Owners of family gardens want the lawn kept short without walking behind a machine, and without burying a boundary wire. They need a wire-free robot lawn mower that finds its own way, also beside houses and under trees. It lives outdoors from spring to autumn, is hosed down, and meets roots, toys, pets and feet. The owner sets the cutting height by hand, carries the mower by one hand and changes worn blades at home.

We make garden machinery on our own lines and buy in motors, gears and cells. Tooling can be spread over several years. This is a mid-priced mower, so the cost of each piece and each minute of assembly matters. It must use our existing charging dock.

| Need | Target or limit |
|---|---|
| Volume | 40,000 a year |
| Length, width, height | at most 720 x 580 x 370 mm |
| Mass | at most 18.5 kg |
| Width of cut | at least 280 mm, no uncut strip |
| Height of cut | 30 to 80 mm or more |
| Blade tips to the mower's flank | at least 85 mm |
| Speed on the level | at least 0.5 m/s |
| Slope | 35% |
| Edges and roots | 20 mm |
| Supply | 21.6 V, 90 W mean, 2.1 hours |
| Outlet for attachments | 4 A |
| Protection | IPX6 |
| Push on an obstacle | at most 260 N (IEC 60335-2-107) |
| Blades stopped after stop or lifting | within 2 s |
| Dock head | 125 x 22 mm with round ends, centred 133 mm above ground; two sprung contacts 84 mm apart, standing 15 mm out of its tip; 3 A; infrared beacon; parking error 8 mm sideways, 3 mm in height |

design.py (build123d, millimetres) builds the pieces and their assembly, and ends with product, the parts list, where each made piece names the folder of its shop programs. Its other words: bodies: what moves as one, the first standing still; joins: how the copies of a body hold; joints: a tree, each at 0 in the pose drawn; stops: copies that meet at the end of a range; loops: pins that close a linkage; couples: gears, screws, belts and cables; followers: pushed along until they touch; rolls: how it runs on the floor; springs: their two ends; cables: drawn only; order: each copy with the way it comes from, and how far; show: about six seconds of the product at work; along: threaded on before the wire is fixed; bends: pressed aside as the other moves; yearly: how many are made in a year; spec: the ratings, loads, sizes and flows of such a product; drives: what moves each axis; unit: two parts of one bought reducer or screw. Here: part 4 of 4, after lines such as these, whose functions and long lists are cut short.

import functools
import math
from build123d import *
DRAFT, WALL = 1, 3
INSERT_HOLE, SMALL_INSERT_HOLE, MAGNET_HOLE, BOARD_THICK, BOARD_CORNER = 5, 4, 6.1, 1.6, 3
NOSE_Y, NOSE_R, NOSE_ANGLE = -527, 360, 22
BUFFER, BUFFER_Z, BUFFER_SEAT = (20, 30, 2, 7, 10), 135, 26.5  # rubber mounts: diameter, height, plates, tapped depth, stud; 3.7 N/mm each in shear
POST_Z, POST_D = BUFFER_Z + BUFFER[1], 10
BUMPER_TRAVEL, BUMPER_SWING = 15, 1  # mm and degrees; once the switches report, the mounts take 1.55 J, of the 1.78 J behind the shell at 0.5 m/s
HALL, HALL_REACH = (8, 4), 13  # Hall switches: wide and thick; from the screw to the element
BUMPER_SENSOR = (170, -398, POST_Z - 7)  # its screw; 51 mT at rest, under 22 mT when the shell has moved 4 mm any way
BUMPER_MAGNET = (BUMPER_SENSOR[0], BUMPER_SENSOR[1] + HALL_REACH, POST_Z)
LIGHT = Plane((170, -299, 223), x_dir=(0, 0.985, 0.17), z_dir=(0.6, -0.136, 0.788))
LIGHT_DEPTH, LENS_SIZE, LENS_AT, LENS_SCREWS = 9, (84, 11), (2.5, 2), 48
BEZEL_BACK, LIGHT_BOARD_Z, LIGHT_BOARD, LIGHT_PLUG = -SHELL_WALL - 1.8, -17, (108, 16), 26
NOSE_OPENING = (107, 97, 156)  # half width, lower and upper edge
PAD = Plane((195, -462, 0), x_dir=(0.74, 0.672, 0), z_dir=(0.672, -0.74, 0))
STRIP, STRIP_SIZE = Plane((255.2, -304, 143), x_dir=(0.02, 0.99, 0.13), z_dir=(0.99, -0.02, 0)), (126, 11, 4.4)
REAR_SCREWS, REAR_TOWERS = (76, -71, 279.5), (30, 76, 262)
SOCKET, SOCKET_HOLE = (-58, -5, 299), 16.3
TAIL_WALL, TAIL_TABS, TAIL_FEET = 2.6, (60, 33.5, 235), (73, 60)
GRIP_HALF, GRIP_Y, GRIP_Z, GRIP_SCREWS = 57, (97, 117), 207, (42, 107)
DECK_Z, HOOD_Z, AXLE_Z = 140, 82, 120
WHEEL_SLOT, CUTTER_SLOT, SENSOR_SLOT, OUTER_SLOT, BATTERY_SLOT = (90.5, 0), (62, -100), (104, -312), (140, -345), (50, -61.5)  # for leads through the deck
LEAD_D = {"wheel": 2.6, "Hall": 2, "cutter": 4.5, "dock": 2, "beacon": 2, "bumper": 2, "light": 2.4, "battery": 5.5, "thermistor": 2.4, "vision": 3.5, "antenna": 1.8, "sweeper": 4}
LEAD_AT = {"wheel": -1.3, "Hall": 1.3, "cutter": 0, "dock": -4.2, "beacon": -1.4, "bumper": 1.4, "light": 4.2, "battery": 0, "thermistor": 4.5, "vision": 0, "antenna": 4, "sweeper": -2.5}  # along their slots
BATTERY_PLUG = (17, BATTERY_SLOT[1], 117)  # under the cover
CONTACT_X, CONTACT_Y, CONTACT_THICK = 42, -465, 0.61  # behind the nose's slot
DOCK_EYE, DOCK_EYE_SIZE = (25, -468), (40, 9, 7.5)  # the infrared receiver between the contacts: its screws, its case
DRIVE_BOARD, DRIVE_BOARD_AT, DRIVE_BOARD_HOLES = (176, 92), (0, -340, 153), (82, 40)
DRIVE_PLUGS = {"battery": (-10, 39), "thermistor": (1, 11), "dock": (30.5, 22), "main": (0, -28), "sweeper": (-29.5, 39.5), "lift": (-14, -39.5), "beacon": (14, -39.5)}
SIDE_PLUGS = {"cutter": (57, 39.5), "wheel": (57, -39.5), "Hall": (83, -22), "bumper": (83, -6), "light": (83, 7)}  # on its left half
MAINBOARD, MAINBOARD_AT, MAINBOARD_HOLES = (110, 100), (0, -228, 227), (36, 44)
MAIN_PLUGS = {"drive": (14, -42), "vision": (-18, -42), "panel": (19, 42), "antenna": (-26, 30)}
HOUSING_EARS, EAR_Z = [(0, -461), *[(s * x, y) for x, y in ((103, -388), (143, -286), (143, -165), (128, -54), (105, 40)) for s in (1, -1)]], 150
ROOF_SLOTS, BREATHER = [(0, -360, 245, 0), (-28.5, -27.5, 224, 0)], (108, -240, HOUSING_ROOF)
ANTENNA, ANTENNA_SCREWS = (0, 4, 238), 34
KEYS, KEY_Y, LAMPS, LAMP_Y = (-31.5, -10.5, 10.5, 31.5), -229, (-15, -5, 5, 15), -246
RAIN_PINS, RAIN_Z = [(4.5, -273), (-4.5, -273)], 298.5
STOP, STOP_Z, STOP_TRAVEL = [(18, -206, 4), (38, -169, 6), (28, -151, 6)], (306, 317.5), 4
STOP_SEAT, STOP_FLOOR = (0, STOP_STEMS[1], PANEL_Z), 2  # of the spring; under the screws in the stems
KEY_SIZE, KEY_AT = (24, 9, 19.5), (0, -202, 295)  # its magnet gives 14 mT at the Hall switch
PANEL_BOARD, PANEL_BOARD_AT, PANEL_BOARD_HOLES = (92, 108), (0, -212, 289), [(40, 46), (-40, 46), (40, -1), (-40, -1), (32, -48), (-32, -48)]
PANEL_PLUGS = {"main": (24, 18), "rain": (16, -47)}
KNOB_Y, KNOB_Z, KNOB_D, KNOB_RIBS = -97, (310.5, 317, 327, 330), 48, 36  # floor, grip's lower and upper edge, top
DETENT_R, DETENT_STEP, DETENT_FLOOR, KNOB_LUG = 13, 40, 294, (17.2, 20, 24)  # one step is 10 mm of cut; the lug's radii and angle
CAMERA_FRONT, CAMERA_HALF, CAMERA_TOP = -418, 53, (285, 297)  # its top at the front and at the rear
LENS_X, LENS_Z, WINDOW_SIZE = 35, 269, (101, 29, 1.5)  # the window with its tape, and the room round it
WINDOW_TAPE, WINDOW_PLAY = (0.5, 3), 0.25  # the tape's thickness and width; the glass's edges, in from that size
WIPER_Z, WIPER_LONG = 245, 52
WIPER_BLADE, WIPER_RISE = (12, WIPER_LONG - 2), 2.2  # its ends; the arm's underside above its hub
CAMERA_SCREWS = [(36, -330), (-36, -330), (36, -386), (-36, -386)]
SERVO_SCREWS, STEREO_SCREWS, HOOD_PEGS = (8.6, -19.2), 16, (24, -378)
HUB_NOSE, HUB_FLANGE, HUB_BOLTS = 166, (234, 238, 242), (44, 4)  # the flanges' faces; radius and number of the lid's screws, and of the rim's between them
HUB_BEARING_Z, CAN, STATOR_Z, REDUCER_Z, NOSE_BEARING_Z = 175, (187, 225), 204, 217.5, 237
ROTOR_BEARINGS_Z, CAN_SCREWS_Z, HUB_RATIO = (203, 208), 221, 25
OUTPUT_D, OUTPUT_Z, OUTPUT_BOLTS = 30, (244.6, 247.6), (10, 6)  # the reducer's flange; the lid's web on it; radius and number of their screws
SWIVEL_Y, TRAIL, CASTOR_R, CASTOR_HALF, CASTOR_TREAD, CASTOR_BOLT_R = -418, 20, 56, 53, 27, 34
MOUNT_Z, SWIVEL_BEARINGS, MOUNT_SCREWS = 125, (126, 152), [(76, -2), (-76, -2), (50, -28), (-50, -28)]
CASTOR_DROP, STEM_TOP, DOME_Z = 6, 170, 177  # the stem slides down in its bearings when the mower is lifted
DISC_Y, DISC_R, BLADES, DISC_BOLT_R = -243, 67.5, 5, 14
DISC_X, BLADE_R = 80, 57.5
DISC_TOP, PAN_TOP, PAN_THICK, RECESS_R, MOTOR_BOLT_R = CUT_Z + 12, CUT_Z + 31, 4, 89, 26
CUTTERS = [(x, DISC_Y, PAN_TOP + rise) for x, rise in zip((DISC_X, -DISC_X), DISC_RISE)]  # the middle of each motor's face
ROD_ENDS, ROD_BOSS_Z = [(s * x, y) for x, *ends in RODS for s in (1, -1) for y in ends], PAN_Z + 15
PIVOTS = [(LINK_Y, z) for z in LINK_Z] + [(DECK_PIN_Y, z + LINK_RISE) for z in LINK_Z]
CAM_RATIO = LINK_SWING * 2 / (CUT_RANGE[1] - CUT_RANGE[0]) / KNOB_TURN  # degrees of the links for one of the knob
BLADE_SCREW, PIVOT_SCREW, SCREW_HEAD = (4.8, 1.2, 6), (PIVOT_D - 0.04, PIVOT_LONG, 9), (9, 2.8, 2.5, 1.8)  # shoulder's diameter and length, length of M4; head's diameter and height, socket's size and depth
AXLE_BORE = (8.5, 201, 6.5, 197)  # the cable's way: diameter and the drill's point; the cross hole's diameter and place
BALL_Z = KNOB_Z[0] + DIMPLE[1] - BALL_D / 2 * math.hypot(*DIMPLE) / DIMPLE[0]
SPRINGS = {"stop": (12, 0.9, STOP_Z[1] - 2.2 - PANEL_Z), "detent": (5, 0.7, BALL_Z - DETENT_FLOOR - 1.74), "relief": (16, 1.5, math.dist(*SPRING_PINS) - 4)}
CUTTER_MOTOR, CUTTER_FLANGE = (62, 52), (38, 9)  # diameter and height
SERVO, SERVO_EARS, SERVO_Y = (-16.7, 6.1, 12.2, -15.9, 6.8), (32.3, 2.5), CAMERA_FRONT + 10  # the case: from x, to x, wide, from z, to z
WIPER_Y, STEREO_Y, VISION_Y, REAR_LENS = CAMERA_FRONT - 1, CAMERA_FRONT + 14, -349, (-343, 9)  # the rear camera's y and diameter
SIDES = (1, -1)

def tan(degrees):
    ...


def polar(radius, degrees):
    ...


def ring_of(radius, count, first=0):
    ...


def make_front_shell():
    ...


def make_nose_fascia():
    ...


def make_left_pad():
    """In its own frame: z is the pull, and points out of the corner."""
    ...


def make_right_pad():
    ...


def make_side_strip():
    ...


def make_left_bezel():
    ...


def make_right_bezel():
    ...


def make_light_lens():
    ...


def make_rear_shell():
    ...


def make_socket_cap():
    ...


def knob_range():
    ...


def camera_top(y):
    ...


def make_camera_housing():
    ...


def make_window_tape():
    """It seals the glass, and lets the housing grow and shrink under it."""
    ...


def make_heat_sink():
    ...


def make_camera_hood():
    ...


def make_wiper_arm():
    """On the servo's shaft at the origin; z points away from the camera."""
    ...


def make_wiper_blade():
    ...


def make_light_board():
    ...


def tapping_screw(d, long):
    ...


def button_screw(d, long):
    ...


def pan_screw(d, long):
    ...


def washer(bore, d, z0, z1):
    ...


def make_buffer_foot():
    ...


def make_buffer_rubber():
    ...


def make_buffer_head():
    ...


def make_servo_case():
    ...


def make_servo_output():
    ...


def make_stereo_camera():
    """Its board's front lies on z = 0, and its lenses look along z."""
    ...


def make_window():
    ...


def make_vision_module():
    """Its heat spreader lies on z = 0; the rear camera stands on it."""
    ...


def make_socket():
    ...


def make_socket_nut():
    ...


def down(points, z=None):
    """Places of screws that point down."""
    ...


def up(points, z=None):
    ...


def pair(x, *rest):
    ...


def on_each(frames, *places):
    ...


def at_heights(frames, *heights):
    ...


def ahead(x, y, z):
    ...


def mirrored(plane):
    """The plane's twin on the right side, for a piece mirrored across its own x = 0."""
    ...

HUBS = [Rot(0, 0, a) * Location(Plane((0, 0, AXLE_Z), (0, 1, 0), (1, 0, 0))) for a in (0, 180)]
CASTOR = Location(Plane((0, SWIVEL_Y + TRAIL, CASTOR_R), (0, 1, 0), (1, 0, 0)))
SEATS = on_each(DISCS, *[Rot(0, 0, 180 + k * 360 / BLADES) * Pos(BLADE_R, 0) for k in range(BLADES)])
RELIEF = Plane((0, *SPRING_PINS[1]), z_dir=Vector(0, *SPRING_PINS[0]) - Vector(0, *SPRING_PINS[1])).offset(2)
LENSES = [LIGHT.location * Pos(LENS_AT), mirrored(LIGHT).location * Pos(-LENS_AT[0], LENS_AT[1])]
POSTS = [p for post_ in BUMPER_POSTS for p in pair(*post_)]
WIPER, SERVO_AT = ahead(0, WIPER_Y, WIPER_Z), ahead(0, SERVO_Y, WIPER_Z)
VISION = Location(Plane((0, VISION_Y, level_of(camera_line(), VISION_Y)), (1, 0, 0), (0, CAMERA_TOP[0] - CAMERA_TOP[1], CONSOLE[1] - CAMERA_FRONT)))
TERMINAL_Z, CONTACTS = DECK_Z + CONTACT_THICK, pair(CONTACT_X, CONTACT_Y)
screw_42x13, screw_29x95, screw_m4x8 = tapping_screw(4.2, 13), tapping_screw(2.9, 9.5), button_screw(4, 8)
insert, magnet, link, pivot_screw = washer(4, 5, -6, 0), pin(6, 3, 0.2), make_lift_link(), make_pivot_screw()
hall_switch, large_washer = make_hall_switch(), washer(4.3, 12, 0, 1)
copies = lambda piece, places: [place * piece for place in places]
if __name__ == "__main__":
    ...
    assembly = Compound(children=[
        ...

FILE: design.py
        *copies(screw_42x13, up(pair(*GRIP_SCREWS), GRIP_Z - 5)),  # Grip screw
        make_rear_shell(),  # Rear shell-1
        *copies(screw_42x13, down(pair(*REAR_SCREWS[:2]), REAR_SCREWS[2] + 2.5) + up(pair(*REAR_TOWERS[:2]), REAR_TOWERS[2] - TAIL_WALL)),  # Rear screw
        Pos(SOCKET) * Pos(0, 0, -WALL) * make_socket(),  # Sweeper socket-1
        Pos(SOCKET) * make_socket_nut(),  # Socket nut-1
        Pos(SOCKET) * Pos(0, 0, -1) * make_socket_cap(),  # Socket cap-1
        make_camera_housing(),  # Camera housing-1
        ahead(0, CAMERA_FRONT + WINDOW_SIZE[2], LENS_Z) * make_window_tape(),  # Window tape-1
        ahead(0, CAMERA_FRONT + WINDOW_SIZE[2] - WINDOW_TAPE[0], LENS_Z) * make_window(),  # Window-1
        ahead(0, STEREO_Y, LENS_Z) * make_stereo_camera(),  # Stereo camera-1
        *copies(screw_29x95, on_each([ahead(0, STEREO_Y, LENS_Z)], *up(pair(STEREO_SCREWS, 0), -BOARD_THICK))),  # Stereo screw
        SERVO_AT * make_servo_case(),  # Servo case-1
        SERVO_AT * make_servo_output(),  # Servo output-1
        *copies(tapping_screw(2.2, 8), on_each([SERVO_AT], *up([(x, 0, 0) for x in SERVO_SCREWS]))),  # Servo screw
        WIPER * make_wiper_arm(),  # Wiper arm-1
        WIPER * Pos(0, 0, WIPER_RISE) * make_wiper_blade(),  # Wiper blade-1
        WIPER * Pos(0, 0, 4.5) * pan_screw(2, 5),  # Wiper screw-1
        make_heat_sink(),  # Heat sink-1
        VISION * make_vision_module(),  # Vision module-1
        *copies(screw_42x13, down([(x, y, camera_top(y) + 1) for x, y in CAMERA_SCREWS])),  # Camera screw
        *copies(washer(3.75, 6.5, 0, 5), down(pair(*HOOD_PEGS), camera_top(HOOD_PEGS[1]) + 1.5)),  # Hood socket
        make_camera_hood(),  # Camera hood-1
        make_front_shell(),  # Front shell-1
        make_nose_fascia(),  # Nose fascia-1
        PAD.location * make_left_pad(),  # Left pad-1
        mirrored(PAD).location * make_right_pad(),  # Right pad-1
        *copies(make_side_strip(), [STRIP.location, mirrored(STRIP).location]),  # Side strip
        LIGHT.location * make_left_bezel(),  # Left bezel-1
        mirrored(LIGHT).location * make_right_bezel(),  # Right bezel-1
        *copies(make_light_lens(), LENSES),  # Light lens
        *copies(make_light_board(), at_heights(LENSES, LIGHT_BOARD_Z)),  # Light board
        *copies(screw_29x95, on_each(LENSES, *up(pair(LENS_SCREWS, 0), LIGHT_BOARD_Z))),  # Light screw
        *copies(magnet, down(pair(*BUMPER_MAGNET))),  # Bumper magnet
        *copies(insert, up(POSTS, POST_Z)),  # Post insert
        *copies(make_buffer_head(), down(POSTS, BUFFER_Z)),  # Buffer head
        *copies(make_buffer_rubber(), down(POSTS, BUFFER_Z)),  # Buffer rubber
        *copies(make_buffer_foot(), down(POSTS, BUFFER_Z)),  # Buffer foot
        *copies(large_washer, up(POSTS, BUFFER_Z - WALL)),  # Post washer
        *copies(button_screw(4, 10), up(POSTS, BUFFER_Z - WALL - 1)),  # Post screw
    ])


# ---------------------------------------------------------------- the product
def tapped(d, pitch, *holes, male=False):
    return [{"male": male, "d": d, "pitch": pitch, "from": list(a), "to": list(b)} for a, b in holes]


def bought(name, material, finish, grams, **more):
    return {"bought": name, "material": material, "finish": finish, "grams": grams, **more}


def all_of(*names):
    """Copies, by (piece, count)."""
    return [f"{name}-{k + 1}" for name, count in names for k in range(count)]


def one(k, *names):
    return [f"{name}-{k}" for name in names]


def share(k, name, count):
    """The k-th run of count copies."""
    return [f"{name}-{(k - 1) * count + j + 1}" for j in range(count)]


BLACK, GREY, WHITE = "#1d1d1f plastic", "#2c2c2e plastic", "#f2f2f2 plastic"
MADE = {
    ("ASA", WHITE): ["Front shell", "Rear shell", "Camera hood", "Wheel ring"],
    ("ASA", GREY): ["Nose fascia", "Wheel cover", "Wheel cap"],
    ("ASA", "#e3c81c plastic"): ["Side strip"],
    ("ASA", "#4a4a4c plastic"): ["Left bezel", "Right bezel"],
    ("PC", "#1f7a35 plastic"): ["Light lens"],
    ("PC", "#c62828 plastic"): ["Stop button"],
    ("PC-ABS", BLACK): ["Chassis", "Upper housing", "Battery cover", "Tail", "Tail grip", "Camera housing", "Safety key"],
    ("ABS", "#c4c6c8 plastic"): ["Knob core", "Knob cap"],
    ("PP", BLACK): ["Wheel rim"],  # it takes up no water, so the cover's snap keeps its size
    ("PA6-GF30", BLACK): ["Deck pan", "Axle housing", "Castor mount", "Castor half", "Cutting disc", "Wiper arm"],
    ("acetal (POM)", "white plastic"): ["Height cam"],
    ("PA6", "white plastic"): ["Stop slider"],
    ("TPE", "#2a2a2b rubber"): ["Left pad", "Right pad", "Tyre", "Castor tread", "Knob grip", "Socket cap"],
    ("silicone", "black rubber"): ["Keypad"],
    ("foam", "black rubber"): ["Housing gasket", "Cover gasket"],  # closed-cell EPDM
    ("foam", BLACK): ["Window tape"],  # acrylic, adhesive on both sides
    ("rubber EPDM", "black rubber"): ["Wiper blade"],
    ("aluminium A380", "black paint"): ["Hub shell", "Hub lid", "Heat sink"],
    ("aluminium A380", "aluminium"): ["Motor can"],
    ("stainless steel 303", "stainless steel"): ["Hub axle", "Castor axle", "Height shaft"],
    ("steel C45", "blackened steel"): ["Rotor shaft"],
    ("mild steel S235", "zinc steel"): ["Castor fork", "Torque plate"],
    ("steel C45", "zinc steel"): ["Castor stem"],
    ("steel DC01", "zinc steel"): ["Lift frame", "Deck bracket", "Lift link", "Swing arm"],
    ("stainless steel 420", "stainless steel"): ["Blade"],
    ("bolt steel 23MnB4", "zinc steel"): ["Blade screw", "Pivot screw"],
    ("stainless steel 304", "stainless steel"): ["Cam follower", "Inner rod", "Outer rod", "Stop spring", "Detent spring", "Relief spring"],
    ("phosphor bronze", "nickel"): ["Charging contact"],
    ("FR4", "green"): ["Drive board", "Mainboard", "Panel board", "Light board"],
}
STANDARD = {  # the M3 and M4 screws, the made ones too, carry a locking patch
    "TAPPING 4.2x13": ["Axle screw", "Mount screw", "Bracket screw", "Housing screw", "Tail screw", "Grip screw", "Rear screw", "Camera screw"],
    "TAPPING 2.9x13": ["Castor screw"],
    "TAPPING 2.9x9.5": ["Sensor screw", "Board screw", "Panel screw", "Stop screw", "Antenna screw", "Stereo screw", "Light screw"],
    "TAPPING 2.2x8": ["Servo screw"],
    "ISO4762 M4x12": ["Cover screw"],
    "ISO7380 M4x8": ["Cam screw", "Disc screw", "Knob screw"],
    "ISO7380 M4x10": ["Motor screw", "Output screw", "Post screw"],
    "ISO10511 M4": ["Pivot nut"],
    "CLINCH M4": ["Clinch nut"],
    "ISO7380 M4x12": ["Fork screw", "Frame screw", "Lid screw"],
    "ISO7380 M4x16": ["Wheel screw"],
    "ISO7380 M3x8": ["Can screw", "Contact screw"],
    "DIN137 M3": ["Contact washer"],
    "ISO7045 M2x5": ["Wiper screw"],
    "INSERT M4x6": ["Cover insert", "Post insert"],
    "INSERT M3x6": ["Contact insert"],
    "ISO2338 4x60": ["Spring pin"],
    "ISO2338 3x10": ["Rain pin"],
    "DIN6799 8": ["Stem clip"],
    "MAGNET 6x3": ["Stop magnet", "Key magnet", "Bumper magnet", "Lift magnet"],
    "BALL 5": ["Detent ball"],
    "ORING 70x1.5": ["Lid O-ring"],
    "ORING 7.5x1.5": ["Shaft O-ring"],
    "ORING 6x1": ["Cover O-ring"],
    "ORING 27x1": ["Output O-ring"],
}
BALL_BEARINGS = {"Hub": ("6002", 30), "Lid": ("6807", 29), "Rotor": ("688", 4), "Castor": ("608", 12), "Swivel": ("6000", 19)}  # size, grams
HUB_MOTOR = "frameless brushless motor 50 x 8, 21.6 V, 1200 rpm, 0.25 N m, 0.7 N m peak, Hall sensors"
REDUCER = "planetary reducer 25:1, two stages, 58 x 30, 30 mm output flange with six M4, 6 N m, 15 N m peak"
CUTTER = "sealed brushless motor 21.6 V 60 W, 2800 rpm, 0.2 N m, two ball bearings, flanged shaft"
WIPER_SERVO = "waterproof micro servo 5 V, metal gears, 0.18 N m"
SOCKET_NAME = "panel socket 16 mm, 4 pins, 5 A"
BUFFER_NAME = "rubber buffer mount 20 x 30 M4, stud 10 mm and tapped hole"
PIECES = {
    **{name: {"folder": name.lower().replace(" ", "_"), "material": material, "finish": finish} for (material, finish), names in MADE.items() for name in names},
    **{name: {"bought": code} for code, names in STANDARD.items() for name in names},
    **{f"{use} bearing {ring}": bought(f"deep groove ball bearing {size}-2RS", "bearing steel", "steel", round(part * grams, 1)) for use, (size, grams) in BALL_BEARINGS.items() for ring, part in (("inner", 0.3), ("outer", 0.7))},
    "Blade insert": bought("knurled brass heat-set insert M4 x 6, counterbored mouth", "brass", "brass", 0.4, threads=tapped(4, 0.7, ((0, 0, -0.8), (0, 0, -6)))),
    "Rod clip": bought("toothed push-on fix washer for a 4.5 mm rod, 9 x 0.3", "stainless steel", "stainless steel", 0.1, flexible=True),
    "Light pipe": bought("rigid light pipe 2.8 x 9.2 with a 4 mm head", "polycarbonate", "clear", 0.1),
    "Stator stack": bought(HUB_MOTOR, "laminated silicon steel", "steel", 39.6),
    "Stator windings": bought(HUB_MOTOR, "copper, potted", "copper", 43),
    "Magnet ring": bought(HUB_MOTOR, "steel ring with neodymium magnets", "nickel", 32.5),
    "Hall board": bought(HUB_MOTOR, "glass-epoxy board", "green", 1.9),
    "Reducer case": bought(REDUCER, "steel", "blackened steel", 300, threads=tapped(3, 0.5, *[((*polar(25, a), CAN_SCREWS_Z), (*polar(19, a), CAN_SCREWS_Z)) for a in (0, 120, 240)])),
    "Reducer input": bought(REDUCER, "steel", "steel", 12),
    "Reducer output": bought(REDUCER, "steel", "steel", 70, threads=tapped(4, 0.7, *[((*p, OUTPUT_Z[0]), (*p, OUTPUT_Z[0] - 8)) for p in ring_of(*OUTPUT_BOLTS)])),
    "Cutter motor": bought(CUTTER, "aluminium, steel, copper", "black paint", 560, threads=tapped(4, 0.7, *[((*p, 0), (*p, 8)) for p in ring_of(MOTOR_BOLT_R, 3, 90)])),
    "Cutter rotor": bought(CUTTER, "steel", "blackened steel", 130, threads=tapped(4, 0.7, *[((*p, 0), (*p, CUTTER_FLANGE[1])) for p in ring_of(DISC_BOLT_R, 3)])),
    "Servo case": bought(WIPER_SERVO, "pa6, glass-filled", "black plastic", 13),
    "Servo output": bought(WIPER_SERVO, "brass", "brass", 1.5, threads=tapped(2, 0.4, ((0, 0, SERVO_Y - WIPER_Y + 2.6), (0, 0, SERVO_Y - WIPER_Y - 1.9)))),
    "Sweeper socket": bought(SOCKET_NAME, "zinc alloy", "nickel", 12, threads=tapped(16, 1, ((0, 0, 0), (0, 0, 11.5)), male=True)),
    "Socket nut": bought(SOCKET_NAME, "brass", "nickel", 1.4, threads=tapped(16, 1, ((0, 0, 0), (0, 0, 2)))),
    "Battery": bought("lithium-ion battery pack 21.6 V 9 Ah with protection board, thermistor and fuse", "cells in a plastic case", "dark blue plastic", 1400),
    "Antenna": bought("potted dual-band GNSS patch antenna, active, 3.3 V", "ceramic on FR4", "#c9b99a plastic", 85),
    "Stereo camera": bought("potted stereo camera module 3.3 V 1 W, 70 mm base", "glass, aluminium, FR4", "dark grey plastic", 22),
    "Vision module": bought("potted vision processor module 5 TOPS, 5 V 5 W, with rear camera and heat spreader", "aluminium, FR4", "black paint", 42),
    "Window": bought("toughened cover glass 100.5 x 28.5 x 1", "glass", "clear", 7.1),
    **dict.fromkeys(("Bumper sensor", "Lift sensor"), bought("sealed unipolar Hall switch 5 V, open collector, on at 30 and off at 22 mT, with mounting ear", "PBT", "black plastic", 2)),
    "Dock receiver": bought("sealed infrared receiver 5 V, 38 kHz, with mounting ears", "polycarbonate", "black plastic", 4),
    "Buffer foot": bought(BUFFER_NAME, "zinc steel", "zinc steel", 5.2, threads=tapped(4, 0.7, ((0, 0, 0), (0, 0, BUFFER[3])))),
    "Buffer rubber": bought(BUFFER_NAME, "rubber, 45 shore a", "black rubber", 9, flexible=True),
    "Buffer head": bought(BUFFER_NAME, "zinc steel", "zinc steel", 5.6, threads=tapped(4, 0.7, ((0, 0, BUFFER[1]), (0, 0, BUFFER[1] + BUFFER[4])), male=True)),
    "Hub spring": bought("wave spring washer 15 x 22 x 0.25, for 15 mm shaft, 35 N", "spring steel", "bright steel", 0.39, flexible=True),  # 1.58 high when free
    "Swivel spacer": bought("bearing spacer sleeve 10.3 x 14 x 18", "aluminium", "aluminium", 3.4),
    "Frame washer": bought("sealing washer 4 x 14 x 1.5, stainless with bonded EPDM", "stainless steel", "stainless steel", 1.2),
    "Hub seal": bought("rotary shaft seal 15 x 26 x 7, type A, nbr", "rubber", "black rubber", 5.5),
    **{f"{place} grommet": bought(f"slit oval cable seal for a 20 x 12 slot in a 3 mm wall, {ways}-way", "rubber", "black rubber", 1.6) for place, ways in (("Wheel", 2), ("Cutter", 1), ("Left", 4), ("Right", 3), ("Battery", 2), ("Camera", 1), ("Rear", 2))},
    "Ring terminal": bought("insulated ring lug M3 for 1 mm2", "copper", "red plastic", 0.6),
    **dict.fromkeys(("Post washer", "Wheel washer"), bought("large or penny washer ISO7093 M4, 12 x 1, zinc steel", "mild steel", "zinc steel", 0.8)),
    "Stop seal": bought("closed-cell silicone foam washer 10 x 13 x 1.4", "foam", "black rubber", 0.02),
    "Axle bung": bought("slit cable seal for an 8.5 mm bore, 2-way", "rubber", "black rubber", 0.55),
    "Cable bush": bought("nylon cable bush 5.6 x 6.5 x 3", "nylon", "white plastic", 0.03),
    "Hood socket": bought("rubber socket for a 4 mm peg, 6.5 x 5", "rubber", "black rubber", 0.15),
    "Breather": bought("snap-in vent with acoustic ePTFE membrane, IP68, for a 12 mm hole", "PBT", "black plastic", 1),
    "Battery plug": bought("keyed battery plug 30 A with two signal pins", "nylon, brass", "yellow plastic", 4),
    "Battery pad": bought("self-adhesive EPDM foam pad 60 x 40 x 4.5", "foam", "black rubber", 1.5),
}
WEATHERED = {  # standard parts outside the sealed housing
    "stainless steel": ["Rain pin", "Detent ball", "Contact screw", "Contact washer", "Cover screw", "Disc screw", "Motor screw", "Fork screw", "Cam screw", "Spring pin", "Stem clip"],
    "zinc steel": ["Lid screw", "Output screw", "Wheel screw", "Frame screw", "Knob screw"],
    "black zinc steel": ["Camera screw", "Housing screw", "Rear screw", "Post screw", "Post washer"],
}
PIECES |= {name: {**PIECES[name], "finish": finish} for finish, names in WEATHERED.items() for name in names}
PIECES["Blade screw"]["threads"] = tapped(4, 0.7, ((0, 0, 0), (0, 0, -BLADE_SCREW[2])), male=True)
PIECES["Pivot screw"]["threads"] = tapped(4, 0.7, ((0, 0, 0), (0, 0, -PIVOT_SCREW[2])), male=True)

HANDS = {1: "left", 2: "right"}
BODIES = {
    "frame": [],
    **{f"{hand} wheel": one(k, "Hub shell", "Hub seal", "Hub bearing outer", "Lid bearing outer", "Lid O-ring", "Output O-ring", "Hub lid", "Reducer output", "Wheel rim", "Tyre", "Wheel cover", "Wheel ring", "Wheel cap")
       + [copy for name in ("Lid screw", "Wheel washer", "Wheel screw") for copy in share(k, name, HUB_BOLTS[1])] + share(k, "Output screw", OUTPUT_BOLTS[1]) for k, hand in HANDS.items()},
    **{f"{hand} rotor": one(k, "Rotor shaft", "Magnet ring", "Reducer input") + share(k, "Rotor bearing outer", 2) for k, hand in HANDS.items()},
    "swivel": all_of(("Swivel bearing inner", 2), ("Swivel spacer", 1)),
    "fork": one(1, "Castor fork", "Castor stem", "Stem clip", "Lift magnet", "Castor axle") + all_of(("Castor bearing inner", 2), ("Fork screw", 2)),
    "front wheel": all_of(("Castor half", 2), ("Castor tread", 1), ("Castor bearing outer", 2), ("Castor screw", 6)),
    "upper links": ["Lift link-1", "Lift link-2", "Cam follower-1"],
    "swing arm": ["Swing arm-1"],
    "deck": all_of(("Deck pan", 1), ("Deck bracket", 1), ("Bracket screw", 4), ("Inner rod", 2), ("Outer rod", 2), ("Rod clip", 8), ("Cutter motor", 2), ("Motor screw", 6)) + share(2, "Pivot screw", 4) + share(2, "Pivot nut", 4) + ["Spring pin-2"],
    **{f"{hand} disc": one(k, "Cutter rotor", "Cutting disc") + share(k, "Disc screw", 3) + share(k, "Blade insert", BLADES) + share(k, "Blade screw", BLADES) for k, hand in HANDS.items()},
    **{f"blade {k}": [f"Blade-{k}"] for k in range(1, 2 * BLADES + 1)},
    "knob": one(1, "Knob core", "Knob grip", "Knob cap", "Knob screw", "Height shaft", "Height cam", "Cam screw"),
    "detent": ["Detent ball-1"],
    "stop button": one(1, "Stop button", "Stop slider") + all_of(("Stop magnet", 2), ("Stop seal", 2), ("Stop screw", 2)),
    "key": one(1, "Safety key", "Key magnet"),
    "wiper": one(1, "Servo output", "Wiper arm", "Wiper blade", "Wiper screw"),
    "bumper": one(1, "Front shell", "Nose fascia", "Left pad", "Right pad", "Left bezel", "Right bezel") + all_of(("Side strip", 2), ("Light lens", 2), ("Light board", 2), ("Light screw", 4), ("Bumper magnet", 2), ("Post insert", 4), ("Buffer head", 4)),
}

DECK_GROMMETS = all_of(("Wheel grommet", 2), ("Cutter grommet", 2)) + one(1, "Left grommet", "Right grommet", "Battery grommet")
ROOF_GROMMETS = one(1, "Camera grommet", "Rear grommet")
JOINS = [
    *[[copy, "Chassis-1", "press"] for copy in all_of(("Cover insert", 6), ("Contact insert", 2))],  # all inserts are knurled and melted in
    *[[copy, "Front shell-1", "press"] for copy in all_of(("Post insert", 4))],
    *[[copy, "Chassis-1", "snap"] for copy in DECK_GROMMETS],
    *[[copy, "Upper housing-1", "snap"] for copy in ROOF_GROMMETS],
    *[[f"{a}-{k}", f"{b}-{k}", how] for k in HANDS for a, b, how in (
        ("Motor can", "Hub axle", "press"), ("Stator stack", "Motor can", "glue"), ("Magnet ring", "Rotor shaft", "glue"), ("Reducer input", "Rotor shaft", "glue"),
        ("Hub bearing outer", "Hub shell", "press"), ("Hub seal", "Hub shell", "press"),
        ("Lid bearing outer", "Hub lid", "press"),
        ("Tyre", "Wheel rim", "overmould"), ("Wheel cover", "Wheel rim", "snap"), ("Wheel ring", "Wheel cover", "glue"), ("Wheel cap", "Wheel cover", "snap"),
        ("Axle bung", "Hub axle", "press"), ("Castor bearing outer", "Castor half", "press"))],
    *[[copy, f"Hub axle-{k}", "glue"] for k in HANDS for copy in share(k, "Cable bush", 2)],
    *[[copy, f"{seat}-{k}", how] for k in HANDS for ring, seat, how in (("inner", "Hub axle", "glue"), ("outer", "Rotor shaft", "press")) for copy in share(k, f"Rotor bearing {ring}", 2)],
    *[[copy, f"Cutting disc-{k}", "press"] for k in HANDS for copy in share(k, "Blade insert", BLADES)],
    *[[f"{a}-{k}", f"{b}-1", how] for k in HANDS for a, b, how in (
        ("Swivel bearing outer", "Castor mount", "press"), ("Castor bearing inner", "Castor axle", "press"),
        ("Inner rod", "Deck pan", "press"), ("Outer rod", "Deck pan", "press"), ("Lift link", "Cam follower", "press"), ("Rain pin", "Upper housing", "glue"),
        ("Side strip", "Front shell", "glue"), ("Bumper magnet", "Front shell", "glue"), ("Stop magnet", "Stop slider", "glue"))],
    *[[f"{a}-1", f"{b}-1", how] for a, b, how in (
        ("Breather", "Upper housing", "snap"), ("Battery pad", "Battery", "glue"), ("Battery plug", "Battery", "press"),  # its sprung contacts hold the plug
        ("Castor stem", "Castor fork", "weld"), ("Stem clip", "Castor stem", "snap"), ("Castor tread", "Castor half", "press"), ("Spring pin", "Lift frame", "press"),
        ("Lift magnet", "Castor stem", "glue"), ("Key magnet", "Safety key", "glue"), ("Knob grip", "Knob core", "glue"), ("Knob cap", "Knob core", "snap"),
        ("Socket cap", "Sweeper socket", "press"), ("Window tape", "Camera housing", "glue"), ("Window", "Window tape", "glue"), ("Vision module", "Heat sink", "glue"),
        ("Wiper blade", "Wiper arm", "glue"), ("Nose fascia", "Front shell", "snap"), ("Left pad", "Nose fascia", "glue"), ("Right pad", "Nose fascia", "glue"),
        ("Left bezel", "Front shell", "glue"), ("Right bezel", "Front shell", "glue"), ("Light lens", "Left bezel", "glue"))],
    *[[f"Rod clip-{k + 1}", f"{('Inner', 'Outer')[k // 4]} rod-{k // 2 % 2 + 1}", "clamp"] for k in range(len(ROD_ENDS))],  # its sprung teeth bite into the rod
    *[[copy, "Upper housing-1", "glue"] for copy in all_of(("Light pipe", len(LAMPS)))],
    *[[copy, "Lift frame-1", "press"] for copy in all_of(("Clinch nut", 4))],
    *[[f"Hood socket-{k}", other, how] for k in HANDS for other, how in (("Heat sink-1", "glue"), ("Camera hood-1", "press"))],
    ["Light lens-2", "Right bezel-1", "glue"],
    ["Spring pin-2", "Deck bracket-1", "press"],
]

X, Y, Z = [1, 0, 0], [0, 1, 0], [0, 0, 1]


def joint(name, kind, on, at, axis, moves=None, **more):
    return {"name": name, "type": kind, "on": on, "moves": moves or name, "at": [round(v, 3) for v in at], "axis": axis, **more}


JOINTS = [
    *[joint(f"{hand} {part}", "hinge", "frame", (s * HUB_BEARING_Z, 0, AXLE_Z), X) for hand, s in zip(HANDS.values(), SIDES) for part in ("wheel", "rotor")],
    joint("swivel", "hinge", "frame", (0, SWIVEL_Y, MOUNT_Z), Z),
    joint("drop", "slide", "swivel", (0, SWIVEL_Y, MOUNT_Z), [0, 0, -1], "fork", range=[0, CASTOR_DROP], lifted=True, holds_by="load"),
    joint("front wheel", "hinge", "fork", CASTOR.position, X),
    joint("knob", "hinge", "frame", (0, KNOB_Y, KNOB_Z[0]), Z, range=knob_range(), holds_by=["Detent ball-1", "Knob core-1"]),
    joint("detent", "slide", "frame", (0, KNOB_Y - DETENT_R, BALL_Z), Z, range=[-1.5, 0]),
    joint("lift", "hinge", "frame", (0, *PIVOTS[0]), X, "upper links"),
    joint("deck", "hinge", "upper links", (0, *PIVOTS[2]), X),
    joint("swing arm", "hinge", "frame", (0, *PIVOTS[1]), X),
    *[joint(f"{hand} disc", "hinge", "deck", at, Z) for hand, at in zip(HANDS.values(), CUTTERS)],
    *[joint(f"blade {k + 1}", "hinge", f"{HANDS[k // BLADES + 1]} disc", seat.position, Z, slack=True) for k, seat in enumerate(SEATS)],
    joint("wiper", "hinge", "frame", WIPER.position, [0, -1, 0], range=[0, 180]),
    joint("bumper", "turn-slide", "frame", (0, 0, POST_Z), Y, about=Z, range={"slide": [0, BUMPER_TRAVEL], "turn": [-BUMPER_SWING, BUMPER_SWING]}),
    joint("stop button", "slide", "frame", STOP_SEAT, [0, 0, -1], range=[0, STOP_TRAVEL]),
    joint("key", "slide", "frame", KEY_AT, Z, range=[0, 25], loose=True),
]


def cable(d, *corners, bend=4):
    """Through corners (x, y, z), or (x, y, z, body), each rounded with bend diameters."""
    spots, bodies = [Vector(tuple(p)[:3]) for p in corners], [(*p, "frame")[3] for p in corners]
    ways = [(b - a).normalized() for a, b in zip(spots, spots[1:])]
    through = [(bodies[0], spots[0], ways[0])]
    for body, at, a, b in zip(bodies[1:], spots[1:], ways, ways[1:]):
        run = bend * d * tan(a.get_angle(b) / 2)
        through += [(body, at - a * run, a), (body, at + b * run, b)]
    through.append((bodies[-1], spots[-1], ways[-1]))
    return {"d": d, "finish": "black rubber", "through": [[body, [round(v, 2) for v in at], [round(v, 3) for v in way]] for body, at, way in through]}


def plug(at, place, high, s=1):
    """The last corners of a cable that comes down from high to a plug at place (u, v) of a board; s: its side."""
    return [(at[0] + s * place[0], at[1] + place[1], z) for z in (high, at[2] + BOARD_THICK)]


def under_the_wall(s, lead):
    """The corners of a lead that dives through the deck outside the housing, and comes up inside it."""
    at, low = LEAD_AT[lead], DECK_Z - 10.5
    outer, inner = (s * OUTER_SLOT[0], OUTER_SLOT[1] + 1.3 * at), (s * SENSOR_SLOT[0], SENSOR_SLOT[1] + at)
    return [(*outer, DECK_Z + 9.8 + 0.9 * at), (*outer, low), (*inner, low), (*inner, 183 + 2 * at)]


def through_the_roof(k, lead, *heights):
    return [(ROOF_SLOTS[k][0] + LEAD_AT[lead], ROOF_SLOTS[k][1], z) for z in heights]

def side_cables(k):
    s, lens, drive = SIDES[k], LENSES[k] * Pos(LIGHT_PLUG, 0, LIGHT_BOARD_Z), lambda name, high: plug(DRIVE_BOARD_AT, SIDE_PLUGS[name], high, SIDES[k])
    side = lambda *corners: [(s * p[0], *p[1:]) for p in corners]
    (wx, wy), (cx, cy), (bx, by, bz), hole = WHEEL_SLOT, CUTTER_SLOT, BUMPER_SENSOR, AXLE_BORE[3] + 1.3
    outlet = CUTTERS[k][2] + 11  # where the lead leaves the cutting motor
    dock, power, signal = (DRIVE_PLUGS["dock"][0], DRIVE_PLUGS["dock"][1] + 2 * s), LEAD_AT["wheel"] * s, LEAD_AT["Hall"] * s
    return [
        cable(LEAD_D["wheel"], *side((200.5, -21 * s, AXLE_Z), (hole + 0.3, -14 * s, AXLE_Z), (hole + 0.3, power, AXLE_Z), (wx, wy + power, AXLE_Z), (wx, wy + power, 181 - 3 * s), (84, -60, 191), (80, -300, 191)), *drive("wheel", 190), bend=3.2),  # wheel motor
        cable(LEAD_D["Hall"], *side((hole - 0.45, 21 * s, AXLE_Z), (hole - 0.3, signal, AXLE_Z), (wx, wy + signal, AXLE_Z), (wx, wy + signal, 181 + 3 * s), (74, -60, 198), (73, -330, 198)), *drive("Hall", 196)),  # its Hall sensors
        cable(LEAD_D["cutter"], *side((DISC_X + 20, DISC_Y + 21, outlet, "deck"), (DISC_X + 34, DISC_Y + 40, outlet, "deck"), (114, -150, 127), (108, cy, 125), (cx, cy, 118), (cx, cy, 194), (cx, -275, 194)), *drive("cutter", 194), bend=3.5),  # cutting motor
        cable(LEAD_D["dock"], *side((CONTACT_X + 9, CONTACT_Y, TERMINAL_Z + 2), (74, CONTACT_Y, TERMINAL_Z + 2), (122, -400, 146)), *under_the_wall(s, "dock"), (s * 66, -322, 174), *plug(DRIVE_BOARD_AT, dock, 174), bend=3.2),  # charging contact
        cable(LEAD_D["bumper"], *side((bx, by + HALL_REACH + 4, bz + 2), (bx, by + 36, bz + 2)), *under_the_wall(s, "bumper"), *drive("bumper", 174), bend=3.2),  # bumper sensor
        cable(LEAD_D["light"], (*lens.position, "bumper"), (*(lens * Pos(0, 0, -12)).position, "bumper"), *side((152, -200, 150), (185, -200, 144), (185, -325, 144)), *under_the_wall(s, "light"), *drive("light", 184), bend=3.2),  # status light
    ]


def put(*copies, way=(0, 0, 1), travel=40, **more):
    return {"put": [c if c[0] == "@" or c.rpartition("-")[2].isdigit() else f"{c}-1" for c in copies], "from": [round(v, 4) for v in way], "travel": travel, **more}


def group(name, *steps):
    return {"group": name, "steps": list(steps)}


BELOW, AHEAD, BEHIND = (0, 0, -1), (0, -1, 0), (0, 1, 0)


def bearing(name, *ks):
    return [f"{name} bearing {ring}-{k}" for k in ks for ring in ("inner", "outer")]


def wheel_steps(k):
    out, inward, hand = (SIDES[k - 1], 0, 0), (-SIDES[k - 1], 0, 0), HANDS[k]
    step = lambda *names, **more: put(*one(k, *names), **{"way": out, **more})
    radial = [put(copy, way=(HUBS[k - 1] * Pos(polar(1, 120 * j))).position - HUBS[k - 1].position, travel=12) for j, copy in enumerate(share(k, "Can screw", 3))]
    bushes = [{"put": [copy], "path": [[0, 6 * s * out[0], 0], [45 * out[0], 0, 0]]} for s, copy in zip(SIDES, share(k, "Cable bush", 2))]
    return [
        group(f"{hand} rotor", step("Rotor shaft"), put(*bearing("Rotor", 2 * k), way=inward), put(*bearing("Rotor", 2 * k - 1), way=inward), step("Magnet ring", way=inward)),
        group(f"{hand} motor", step("Hub axle"), step("Motor can"), *bushes, step("Stator stack", "Stator windings", "Hall board"), put(f"@{hand} rotor", way=out), step("Reducer case", "Reducer input", "Reducer output"), *radial, step("Hub spring", way=inward, travel=70)),
        group(f"{hand} lid", step("Hub lid"), put(*bearing("Lid", k), way=inward), step("Lid O-ring", "Output O-ring", way=inward)),
        group(f"{hand} tyre", step("Wheel rim"), step("Tyre", in_place="poured")),  # injected round the rim, which lies in the mould
        group(f"{hand} hub", step("Hub shell"), step("Hub seal", way=inward), put(*bearing("Hub", k), way=out, travel=80), put(f"@{hand} motor", way=out, travel=140), put(f"@{hand} lid", way=out),
              put(*share(k, "Lid screw", HUB_BOLTS[1]), *share(k, "Output screw", OUTPUT_BOLTS[1]), way=out), step("Axle bung", way=inward), step("Torque plate", way=BELOW)),
    ]


def tyre_steps(k):
    """The wheel goes on, and comes off, from outside."""
    out = (SIDES[k - 1], 0, 0)
    return [put(f"@{HANDS[k]} tyre", way=out, travel=70), *[put(*share(k, name, HUB_BOLTS[1]), way=out) for name in ("Wheel washer", "Wheel screw")], *[put(f"{name}-{k}", way=out) for name in ("Wheel cover", "Wheel ring", "Wheel cap")]]


def nut_steps(*ks):
    """Off the screw toward the middle, then out of the frame's or the bracket's open side."""
    return [{"put": [f"Pivot nut-{k}"], "path": [[12 * SIDES[k % 2], 0, 0], [0, 0, -100 if k <= 4 else 100]]} for k in ks]


def disc_steps(k):
    return group(f"{HANDS[k]} disc", put(f"Cutting disc-{k}"), *[put(*share(k, name, BLADES), way=BELOW) for name in ("Blade insert", "Blade", "Blade screw")])


def light_steps(k):
    inward = -(LIGHT, mirrored(LIGHT))[k - 1].z_dir
    return [put(copy, way=inward, travel=25) for copy in (f"{HANDS[k].title()} bezel", f"Light lens-{k}", f"Light board-{k}")] + [put(*share(k, "Light screw", 2), way=inward, travel=12)]


LEFT, RIGHT = (1, 0, 0), (-1, 0, 0)
ORDER = [
    put("Chassis"), put(*all_of(("Cover insert", 6)), way=BELOW),
    *[put(*all_of((name, 2))) for name in ("Contact insert", "Charging contact", "Ring terminal", "Contact washer", "Contact screw", "Bumper sensor")], put("Lift sensor", "Dock receiver"), put(*all_of(("Sensor screw", 5))),
    group("front wheel", put("Castor half-1"), put("Castor tread", way=RIGHT, travel=70), put("Castor axle", way=RIGHT, travel=130), put("Castor half-2", way=RIGHT, travel=70),
          put(*share(1, "Castor screw", 3), way=LEFT), put(*share(2, "Castor screw", 3), way=RIGHT), put(*bearing("Castor", 1), way=LEFT), put(*bearing("Castor", 2), way=RIGHT)),
    group("fork", put("Castor fork"), put("Castor stem"), put("@front wheel", way=BELOW, travel=90), put("Fork screw-1", way=LEFT), put("Fork screw-2", way=RIGHT)),
    group("castor", put("Castor mount"), put(*bearing("Swivel", 1), way=BELOW), put("Swivel spacer"), put(*bearing("Swivel", 2)), put("@fork", way=BELOW, travel=55), put("Stem clip", way=BEHIND, travel=25), put("Lift magnet")),
    put("@castor", way=BELOW, travel=100), put(*all_of(("Mount screw", 4)), way=BELOW, travel=20),
    *wheel_steps(1), *wheel_steps(2), put("@left hub", way=BELOW, travel=100), put("@right hub", way=BELOW, travel=100),
    put(*all_of(("Axle housing", 2)), way=BELOW), put(*all_of(("Axle screw", 4)), way=BELOW),
    group("upper links", put("Cam follower"), put("Lift link-1", way=LEFT), put("Lift link-2", way=RIGHT)),
    disc_steps(1), disc_steps(2),
    group("deck", put("Deck pan"), *[put(*one(k, "Cutter motor", "Cutter rotor")) for k in HANDS], put(*all_of(("Motor screw", 6)), way=BELOW),
          put("@left disc", way=BELOW), put("@right disc", way=BELOW), put(*all_of(("Disc screw", 6)), way=BELOW), put(*all_of(("Inner rod", 2), ("Outer rod", 2)), way=BELOW), put(*all_of(("Rod clip", 8)))),
    group("lift", put("Lift frame"), put(*all_of(("Clinch nut", 4)), way=BELOW, travel=90), put("Spring pin-1", way=LEFT, travel=70), put("@upper links", way=AHEAD, travel=80), put("Pivot screw-1", way=LEFT), put("Pivot screw-2", way=RIGHT),
          put("Deck bracket", way=BELOW, travel=70), put("Spring pin-2", way=LEFT, travel=70), put("Pivot screw-5", way=LEFT), put("Pivot screw-6", way=RIGHT), *nut_steps(1, 2, 5, 6), put("Relief spring", way=(0, -1, 1)),
          put("Height cam", way=BELOW, travel=90), put("Height shaft", travel=80), put("Cam screw", way=BELOW), put("Shaft O-ring", travel=120),
          put("Swing arm", way=BELOW, travel=70), put("Pivot screw-3", "Pivot screw-7", way=LEFT), put("Pivot screw-4", "Pivot screw-8", way=RIGHT), *nut_steps(3, 4, 7, 8),
          put("@deck", way=BELOW, travel=80), put(*all_of(("Bracket screw", 4)), travel=20)),
    put("@lift", way=BELOW, travel=250), put(*all_of(("Frame washer", 4))), put(*all_of(("Frame screw", 4))),
    put(*DECK_GROMMETS),  # round the leads, once their plugs are through
    put("Drive board"), put("Mainboard"), put(*all_of(("Board screw", 8))), put("Housing gasket"),
    group("stop slider", put("Stop slider"), put(*all_of(("Stop magnet", 2), ("Stop seal", 2)))),
    group("camera", put("Camera housing"), put("Window tape", way=AHEAD), put("Window", way=AHEAD), put("Stereo camera", way=BEHIND, travel=130), put(*all_of(("Stereo screw", 2)), way=BEHIND, travel=15),
          put("Servo case", "Servo output", way=BEHIND, travel=130), put(*all_of(("Servo screw", 2)), way=BEHIND, travel=12), put("Wiper blade", way=AHEAD), put("Wiper arm", way=AHEAD), put("Wiper screw", way=AHEAD)),
    group("heat sink", put("Heat sink"), put(*all_of(("Hood socket", 2))), put("Vision module", way=BELOW)),
    group("housing", put("Upper housing"), put(*ROOF_GROMMETS, "Breather"), put(*all_of(("Rain pin", 2))),
          put(*all_of(("Light pipe", 4))), put("Keypad", way=BELOW), put("Panel board", way=BELOW, travel=160), put(*all_of(("Panel screw", 6)), way=BELOW),
          put("@stop slider", way=BELOW, travel=180), put("Stop spring"), put("Stop button"), put(*all_of(("Stop screw", 2)), way=BELOW),
          put("Antenna"), put(*all_of(("Antenna screw", 2))), put("@camera", travel=80), put("@heat sink"), put(*all_of(("Camera screw", 4))), put("Camera hood")),
    put("@housing", travel=190), put(*all_of(("Housing screw", len(HOUSING_EARS))), travel=20),  # its leads are plugged in while it is held this far up
    put("Shaft O-ring-2"), put("Detent spring"), put("Detent ball"), group("knob", put("Knob core"), put("Knob grip", way=BELOW)), put("@knob"), put("Knob screw"), put("Knob cap"),
    group("tail", put("Tail"), put("Tail grip", way=BELOW), put(*all_of(("Grip screw", 2)), way=BELOW)), put("@tail", travel=110), put(*all_of(("Tail screw", 4)), travel=20),
    group("rear shell", put("Rear shell"), put("Sweeper socket", way=BELOW), put("Socket nut"), put("Socket cap")),
    put("@rear shell", travel=110), put("Rear screw-1", "Rear screw-2"), put("Rear screw-3", "Rear screw-4", way=BELOW, travel=70),
    group("bumper", put("Front shell"), put(*all_of(("Bumper magnet", 2), ("Post insert", 4)), way=BELOW), put("Nose fascia", way=AHEAD, travel=160), put("Left pad", way=PAD.z_dir), put("Right pad", way=mirrored(PAD).z_dir),
          put("Side strip-1", way=LEFT), put("Side strip-2", way=RIGHT), *light_steps(1), *light_steps(2),
          *[put(*one(k + 1, "Buffer head", "Buffer rubber", "Buffer foot"), way=BELOW) for k in range(len(POSTS))]),
    put("@bumper", travel=280),
    *[put(*share(1, name, 2), way=BELOW, travel=170) for name in ("Post washer", "Post screw")],
    *[{"put": [f"{name}-{k + 3}"], "path": [[0, 0, -20], [5 * s, 0, 0], [0, 0, -110]]} for k, s in enumerate(SIDES) for name in ("Post washer", "Post screw")],  # past the deck's rim
    group("battery", put("Battery"), put("Battery pad")), put("@battery", way=BELOW, travel=100), {"put": ["Battery plug-1"], "path": [[9, 0, 0], [0, 0, -60]]},
    put("Cover gasket", *all_of(("Cover O-ring", 6)), way=BELOW), put("Battery cover", way=BELOW), put(*all_of(("Cover screw", 6)), way=BELOW),
    *tyre_steps(1), *tyre_steps(2),
    group("key", put("Safety key"), put("Key magnet", way=BEHIND)), put("@key"),
]

product = {
    "name": "Wire-free robot lawn mower",
    "yearly": 40000,
    "pieces": PIECES,
    "bodies": BODIES,
    "joins": JOINS,
    "joints": JOINTS,
    "stops": [
        *[{"joint": "knob", "at": end, "between": ["Knob core-1", "Upper housing-1"]} for end in knob_range()],
        {"joint": "bumper.slide", "at": BUMPER_TRAVEL, "between": ["Front shell-1", "Chassis-1"]},
        {"joint": "drop", "at": 0, "between": ["Castor stem-1", "Swivel bearing inner-1"]},
        {"joint": "drop", "at": CASTOR_DROP, "between": ["Stem clip-1", "Swivel bearing inner-2"]},
        {"joint": "stop button", "at": 0, "between": ["Stop slider-1", "Upper housing-1"]},
        {"joint": "stop button", "at": STOP_TRAVEL, "between": ["Stop button-1", "Upper housing-1"]},
    ],
    "loops": [{"between": ["swing arm", "deck"], "at": [0, *PIVOTS[3]], "axis": X}],
    "couples": [{"follows": f"{hand} rotor", "drive": f"{hand} wheel", "ratio": HUB_RATIO, "between": one(k, "Reducer input", "Reducer output"), "unit": True} for k, hand in HANDS.items()]
    + [{"follows": "lift", "drive": "knob", "ratio": -CAM_RATIO, "between": ["Cam follower-1", "Height cam-1"]}],  # no gear: the deck's weight lays the follower on a ramp of even lead, and it lifts off over humps
    "followers": [{"joint": "detent", "between": ["Detent ball-1", "Knob core-1"], "toward": 1}],
    "rolls": {"along": [0, -1, 0], "wheels": [["left wheel", "Tyre-1"], ["right wheel", "Tyre-2"], ["front wheel", "Castor tread-1"]]},
    "bends": [["Wiper blade-1", "Window-1"], ["Wiper blade-1", "Camera housing-1"]],
    "springs": [
        *[{"copy": f"Buffer rubber-{k + 1}", "from": ["frame", [*p, BUFFER_Z + BUFFER[2]]], "to": ["bumper", [*p, POST_Z - BUFFER[2]]]} for k, p in enumerate(POSTS)],
        {"copy": "Stop spring-1", "from": ["frame", list(STOP_SEAT)], "to": ["stop button", [*STOP_SEAT[:2], STOP_SEAT[2] + SPRINGS["stop"][2]]]},
        {"copy": "Detent spring-1", "from": ["frame", [0, KNOB_Y - DETENT_R, DETENT_FLOOR]], "to": ["detent", [0, KNOB_Y - DETENT_R, DETENT_FLOOR + SPRINGS["detent"][2]]]},
        {"copy": "Relief spring-1", "from": ["deck", list(RELIEF.origin)], "to": ["frame", list(RELIEF.offset(SPRINGS["relief"][2]).origin)]},
    ],
    "drives": [
        *[{"joint": f"{hand} wheel", "by": one(k, "Stator stack", "Magnet ring"), "rated": 4.5, "peak": 10, "speed": 239} for k, hand in HANDS.items()],  # the controllers hold them to 0.5 m/s, of the 0.6 that they can do, and to 0.3 m/s downhill
        *[{"joint": f"{hand} disc", "by": one(k, "Cutter motor", "Cutter rotor"), "rated": 0.2, "peak": 0.4, "speed": 16800} for k, hand in HANDS.items()],
        {"joint": "wiper", "by": one(1, "Servo case", "Servo output"), "rated": 0.06, "peak": 0.18, "speed": 180},
    ],
    # Supply: the battery gives 21.6 V, 4 A in the mean, through its plug under the cover and a 15 A fuse on the drive board. The dock is a charger that feeds 3 A, up to 25.2 V at the pack, through the nose contacts, a switch and a diode; the controllers read its voltage and current and the pack's thermistor, and open the switch.
    # Rails: motors 21.6 V, 13 A with the sweeper, which the controllers limit to 15 A, behind the 16 A stop relay; logic 5 V, 3 A from a step-down converter; 3.3 V, 0.8 A from a regulator on drive board and mainboard each.
    # Power: the first key or the dock wakes the converter, and the computer holds it on or lets it go; off, the pack gives 20 microamperes.
    # Stop: two Hall switches on the panel board, each on only while the button is up, drive two lines past the computer. ENABLE, which the safety key, the lift sensor and a tilt sensor on the mainboard (at 25 degrees) break too, drops the relay and a latch that only a new start sets again; ARMED holds both controllers in reset, which shorts all four motors.
    # A 110 ohm bypass charges the motor rail before the relay closes, and feeds the bridges when it is open, so that they still brake; on 20 degrees the mower then creeps at about 4 cm/s.
    # Wheel motors (1.6 A, 3.4 A peak, three Hall sensors each) and cutting motors (2.8 A, 5.7 A peak, sensorless) each have three half bridges, a 10 A plug and a cable of their own on the drive board.
    # Bumper and lift sensors, dock receiver, status lights, battery thermistor and the sweeper's socket (4 A, with a switch and a 5 A fuse of its own) plug into the drive board; panel board (keys, lamps, rain pins), antenna and vision module into the mainboard; cameras and wiper servo (5 V, 0.8 A) into the vision module.
    # Each plug passes its slot, but the wheels' contacts go into their housings after the leads are through the axle. The leads of panel, vision module, antenna, sweeper and lights have loops, so that housing and shells lift clear while they are plugged in.
    "cables": [
        *side_cables(0), *side_cables(1),
        cable(LEAD_D["battery"], (BATTERY_PLUG[0] + 15, *BATTERY_PLUG[1:]), (*BATTERY_SLOT, BATTERY_PLUG[2]), (*BATTERY_SLOT, 203), (53, -315, 203), *plug(DRIVE_BOARD_AT, DRIVE_PLUGS["battery"], 203), bend=3.2),  # battery
        cable(LEAD_D["thermistor"], (BATTERY_PLUG[0] + 15, BATTERY_PLUG[1] + 5, BATTERY_PLUG[2]), (BATTERY_SLOT[0] + LEAD_AT["thermistor"], BATTERY_SLOT[1] + 5, BATTERY_PLUG[2]), *[(BATTERY_SLOT[0] + LEAD_AT["thermistor"], BATTERY_SLOT[1], z) for z in (134, 208)], (58, -329, 208), *plug(DRIVE_BOARD_AT, DRIVE_PLUGS["thermistor"], 208), bend=3.2),  # its thermistor
        cable(2, (0, SWIVEL_Y + 4, DOME_Z + 2), (0, SWIVEL_Y + 18, DOME_Z + 2), *plug(DRIVE_BOARD_AT, DRIVE_PLUGS["lift"], DOME_Z + 2)),  # lift sensor
        cable(LEAD_D["beacon"], (DOCK_EYE_SIZE[0] / 2, DOCK_EYE[1] - 4.5, DECK_Z + 5.5), (72, DOCK_EYE[1] - 4.5, DECK_Z + 6), (126, -400, 149), *under_the_wall(1, "beacon"), (40, -362, 178), *plug(DRIVE_BOARD_AT, DRIVE_PLUGS["beacon"], 178), bend=3.2),  # dock receiver
        cable(4, *plug(DRIVE_BOARD_AT, DRIVE_PLUGS["main"], 200)[::-1], (14, -305, 250), *plug(MAINBOARD_AT, MAIN_PLUGS["drive"], 253), bend=3.5),  # drive board to mainboard
        cable(3, *plug(MAINBOARD_AT, MAIN_PLUGS["panel"], 250)[::-1], (19, -122, 250), (58, -122, 250), (58, -250, 256), (24, -250, 264), *[(PANEL_BOARD_AT[0] + PANEL_PLUGS["main"][0], PANEL_BOARD_AT[1] + PANEL_PLUGS["main"][1], z) for z in (264, PANEL_BOARD_AT[2])]),  # panel
        *[cable(1.2, (x, y, RAIN_Z - 9), (x, y, 276 + x / 3), *[(PANEL_PLUGS["rain"][0] + x / 4.5, PANEL_BOARD_AT[1] + PANEL_PLUGS["rain"][1], z) for z in (276 + x / 3, PANEL_BOARD_AT[2])]) for x, y in RAIN_PINS],
        cable(LEAD_D["vision"], *plug(MAINBOARD_AT, MAIN_PLUGS["vision"], 250)[::-1], (-18, -215, 250), (-62, -215, 248), (-62, -300, 232), (-40, -360, 218), *through_the_roof(0, "vision", 218, 256), (0, -334, 266), (0, -334, 284), bend=3.4),  # vision module
        cable(1.5, (3, -372, 281), (3, -372, LENS_Z), (3, STEREO_Y + 6, LENS_Z)),  # stereo camera
        *[cable(1.1, (x, -372, 281), (x, -372, WIPER_Z + 3), (x - 6, SERVO_Y - SERVO[3], WIPER_Z + 3)) for x in (-5.3, -4, -2.7)],  # wiper servo
        cable(LEAD_D["antenna"], (-20, -8, ANTENNA[2]), (-20, -8, 231.2), *through_the_roof(1, "antenna", 231.2, 207), (-24.5, -50, 207), (-26, -70, 240), (-64, -90, 240), (-64, -185, 240), *plug(MAINBOARD_AT, MAIN_PLUGS["antenna"], 240), bend=3.5),  # antenna
        cable(LEAD_D["sweeper"], (*SOCKET[:2], SOCKET[2] - 13), (*SOCKET[:2], 262), (-58, 40, 262), (-10, 40, 266), (-10, -10, 266), *through_the_roof(1, "sweeper", 258, 194), (-53, -64, 194), (-53, -292, 199), (-53, -350, 199), (-15, -350, 192), *plug(DRIVE_BOARD_AT, DRIVE_PLUGS["sweeper"], 186), bend=3.2),  # sweeper's socket
    ],
    "order": ORDER,
    "show": [
        {"move": {"knob": knob_range()[0] / 2}, "seconds": 1.2},
        {"light": True, "move": {"wiper": 180}, "seconds": 0.7},
        {"move": {"wiper": 0}, "seconds": 0.7},
        {"move": {"roll": 600, "left disc": 2160, "right disc": -2160}, "seconds": 2.4, "steady": True},
        {"move": {"bumper.slide": BUMPER_TRAVEL, "left disc": 2340, "right disc": -2340}, "seconds": 0.2},
        {"move": {"bumper.slide": 0, "roll": 400, "swivel": 180, "left disc": 3240, "right disc": -3240}, "seconds": 1.2},
    ],
    "spec": {
        "size": [519, 648, 330], "grams": 16400, "volts": 21.6, "watts": 90, "run_hours": 2.1,
        "ip": 56,
        "loads": [{"on": "Tail-1", "newtons": 161, "way": Z, "at": [0, sum(GRIP_Y) / 2, GRIP_Z]}, {"on": "Nose fascia-1", "newtons": 260, "way": Y, "at": [0, NOSE_Y, NOSE_OPENING[1]]}],  # carried by its grip; driven into a wall, with the most that IEC 60335-2-107 allows
    },
}
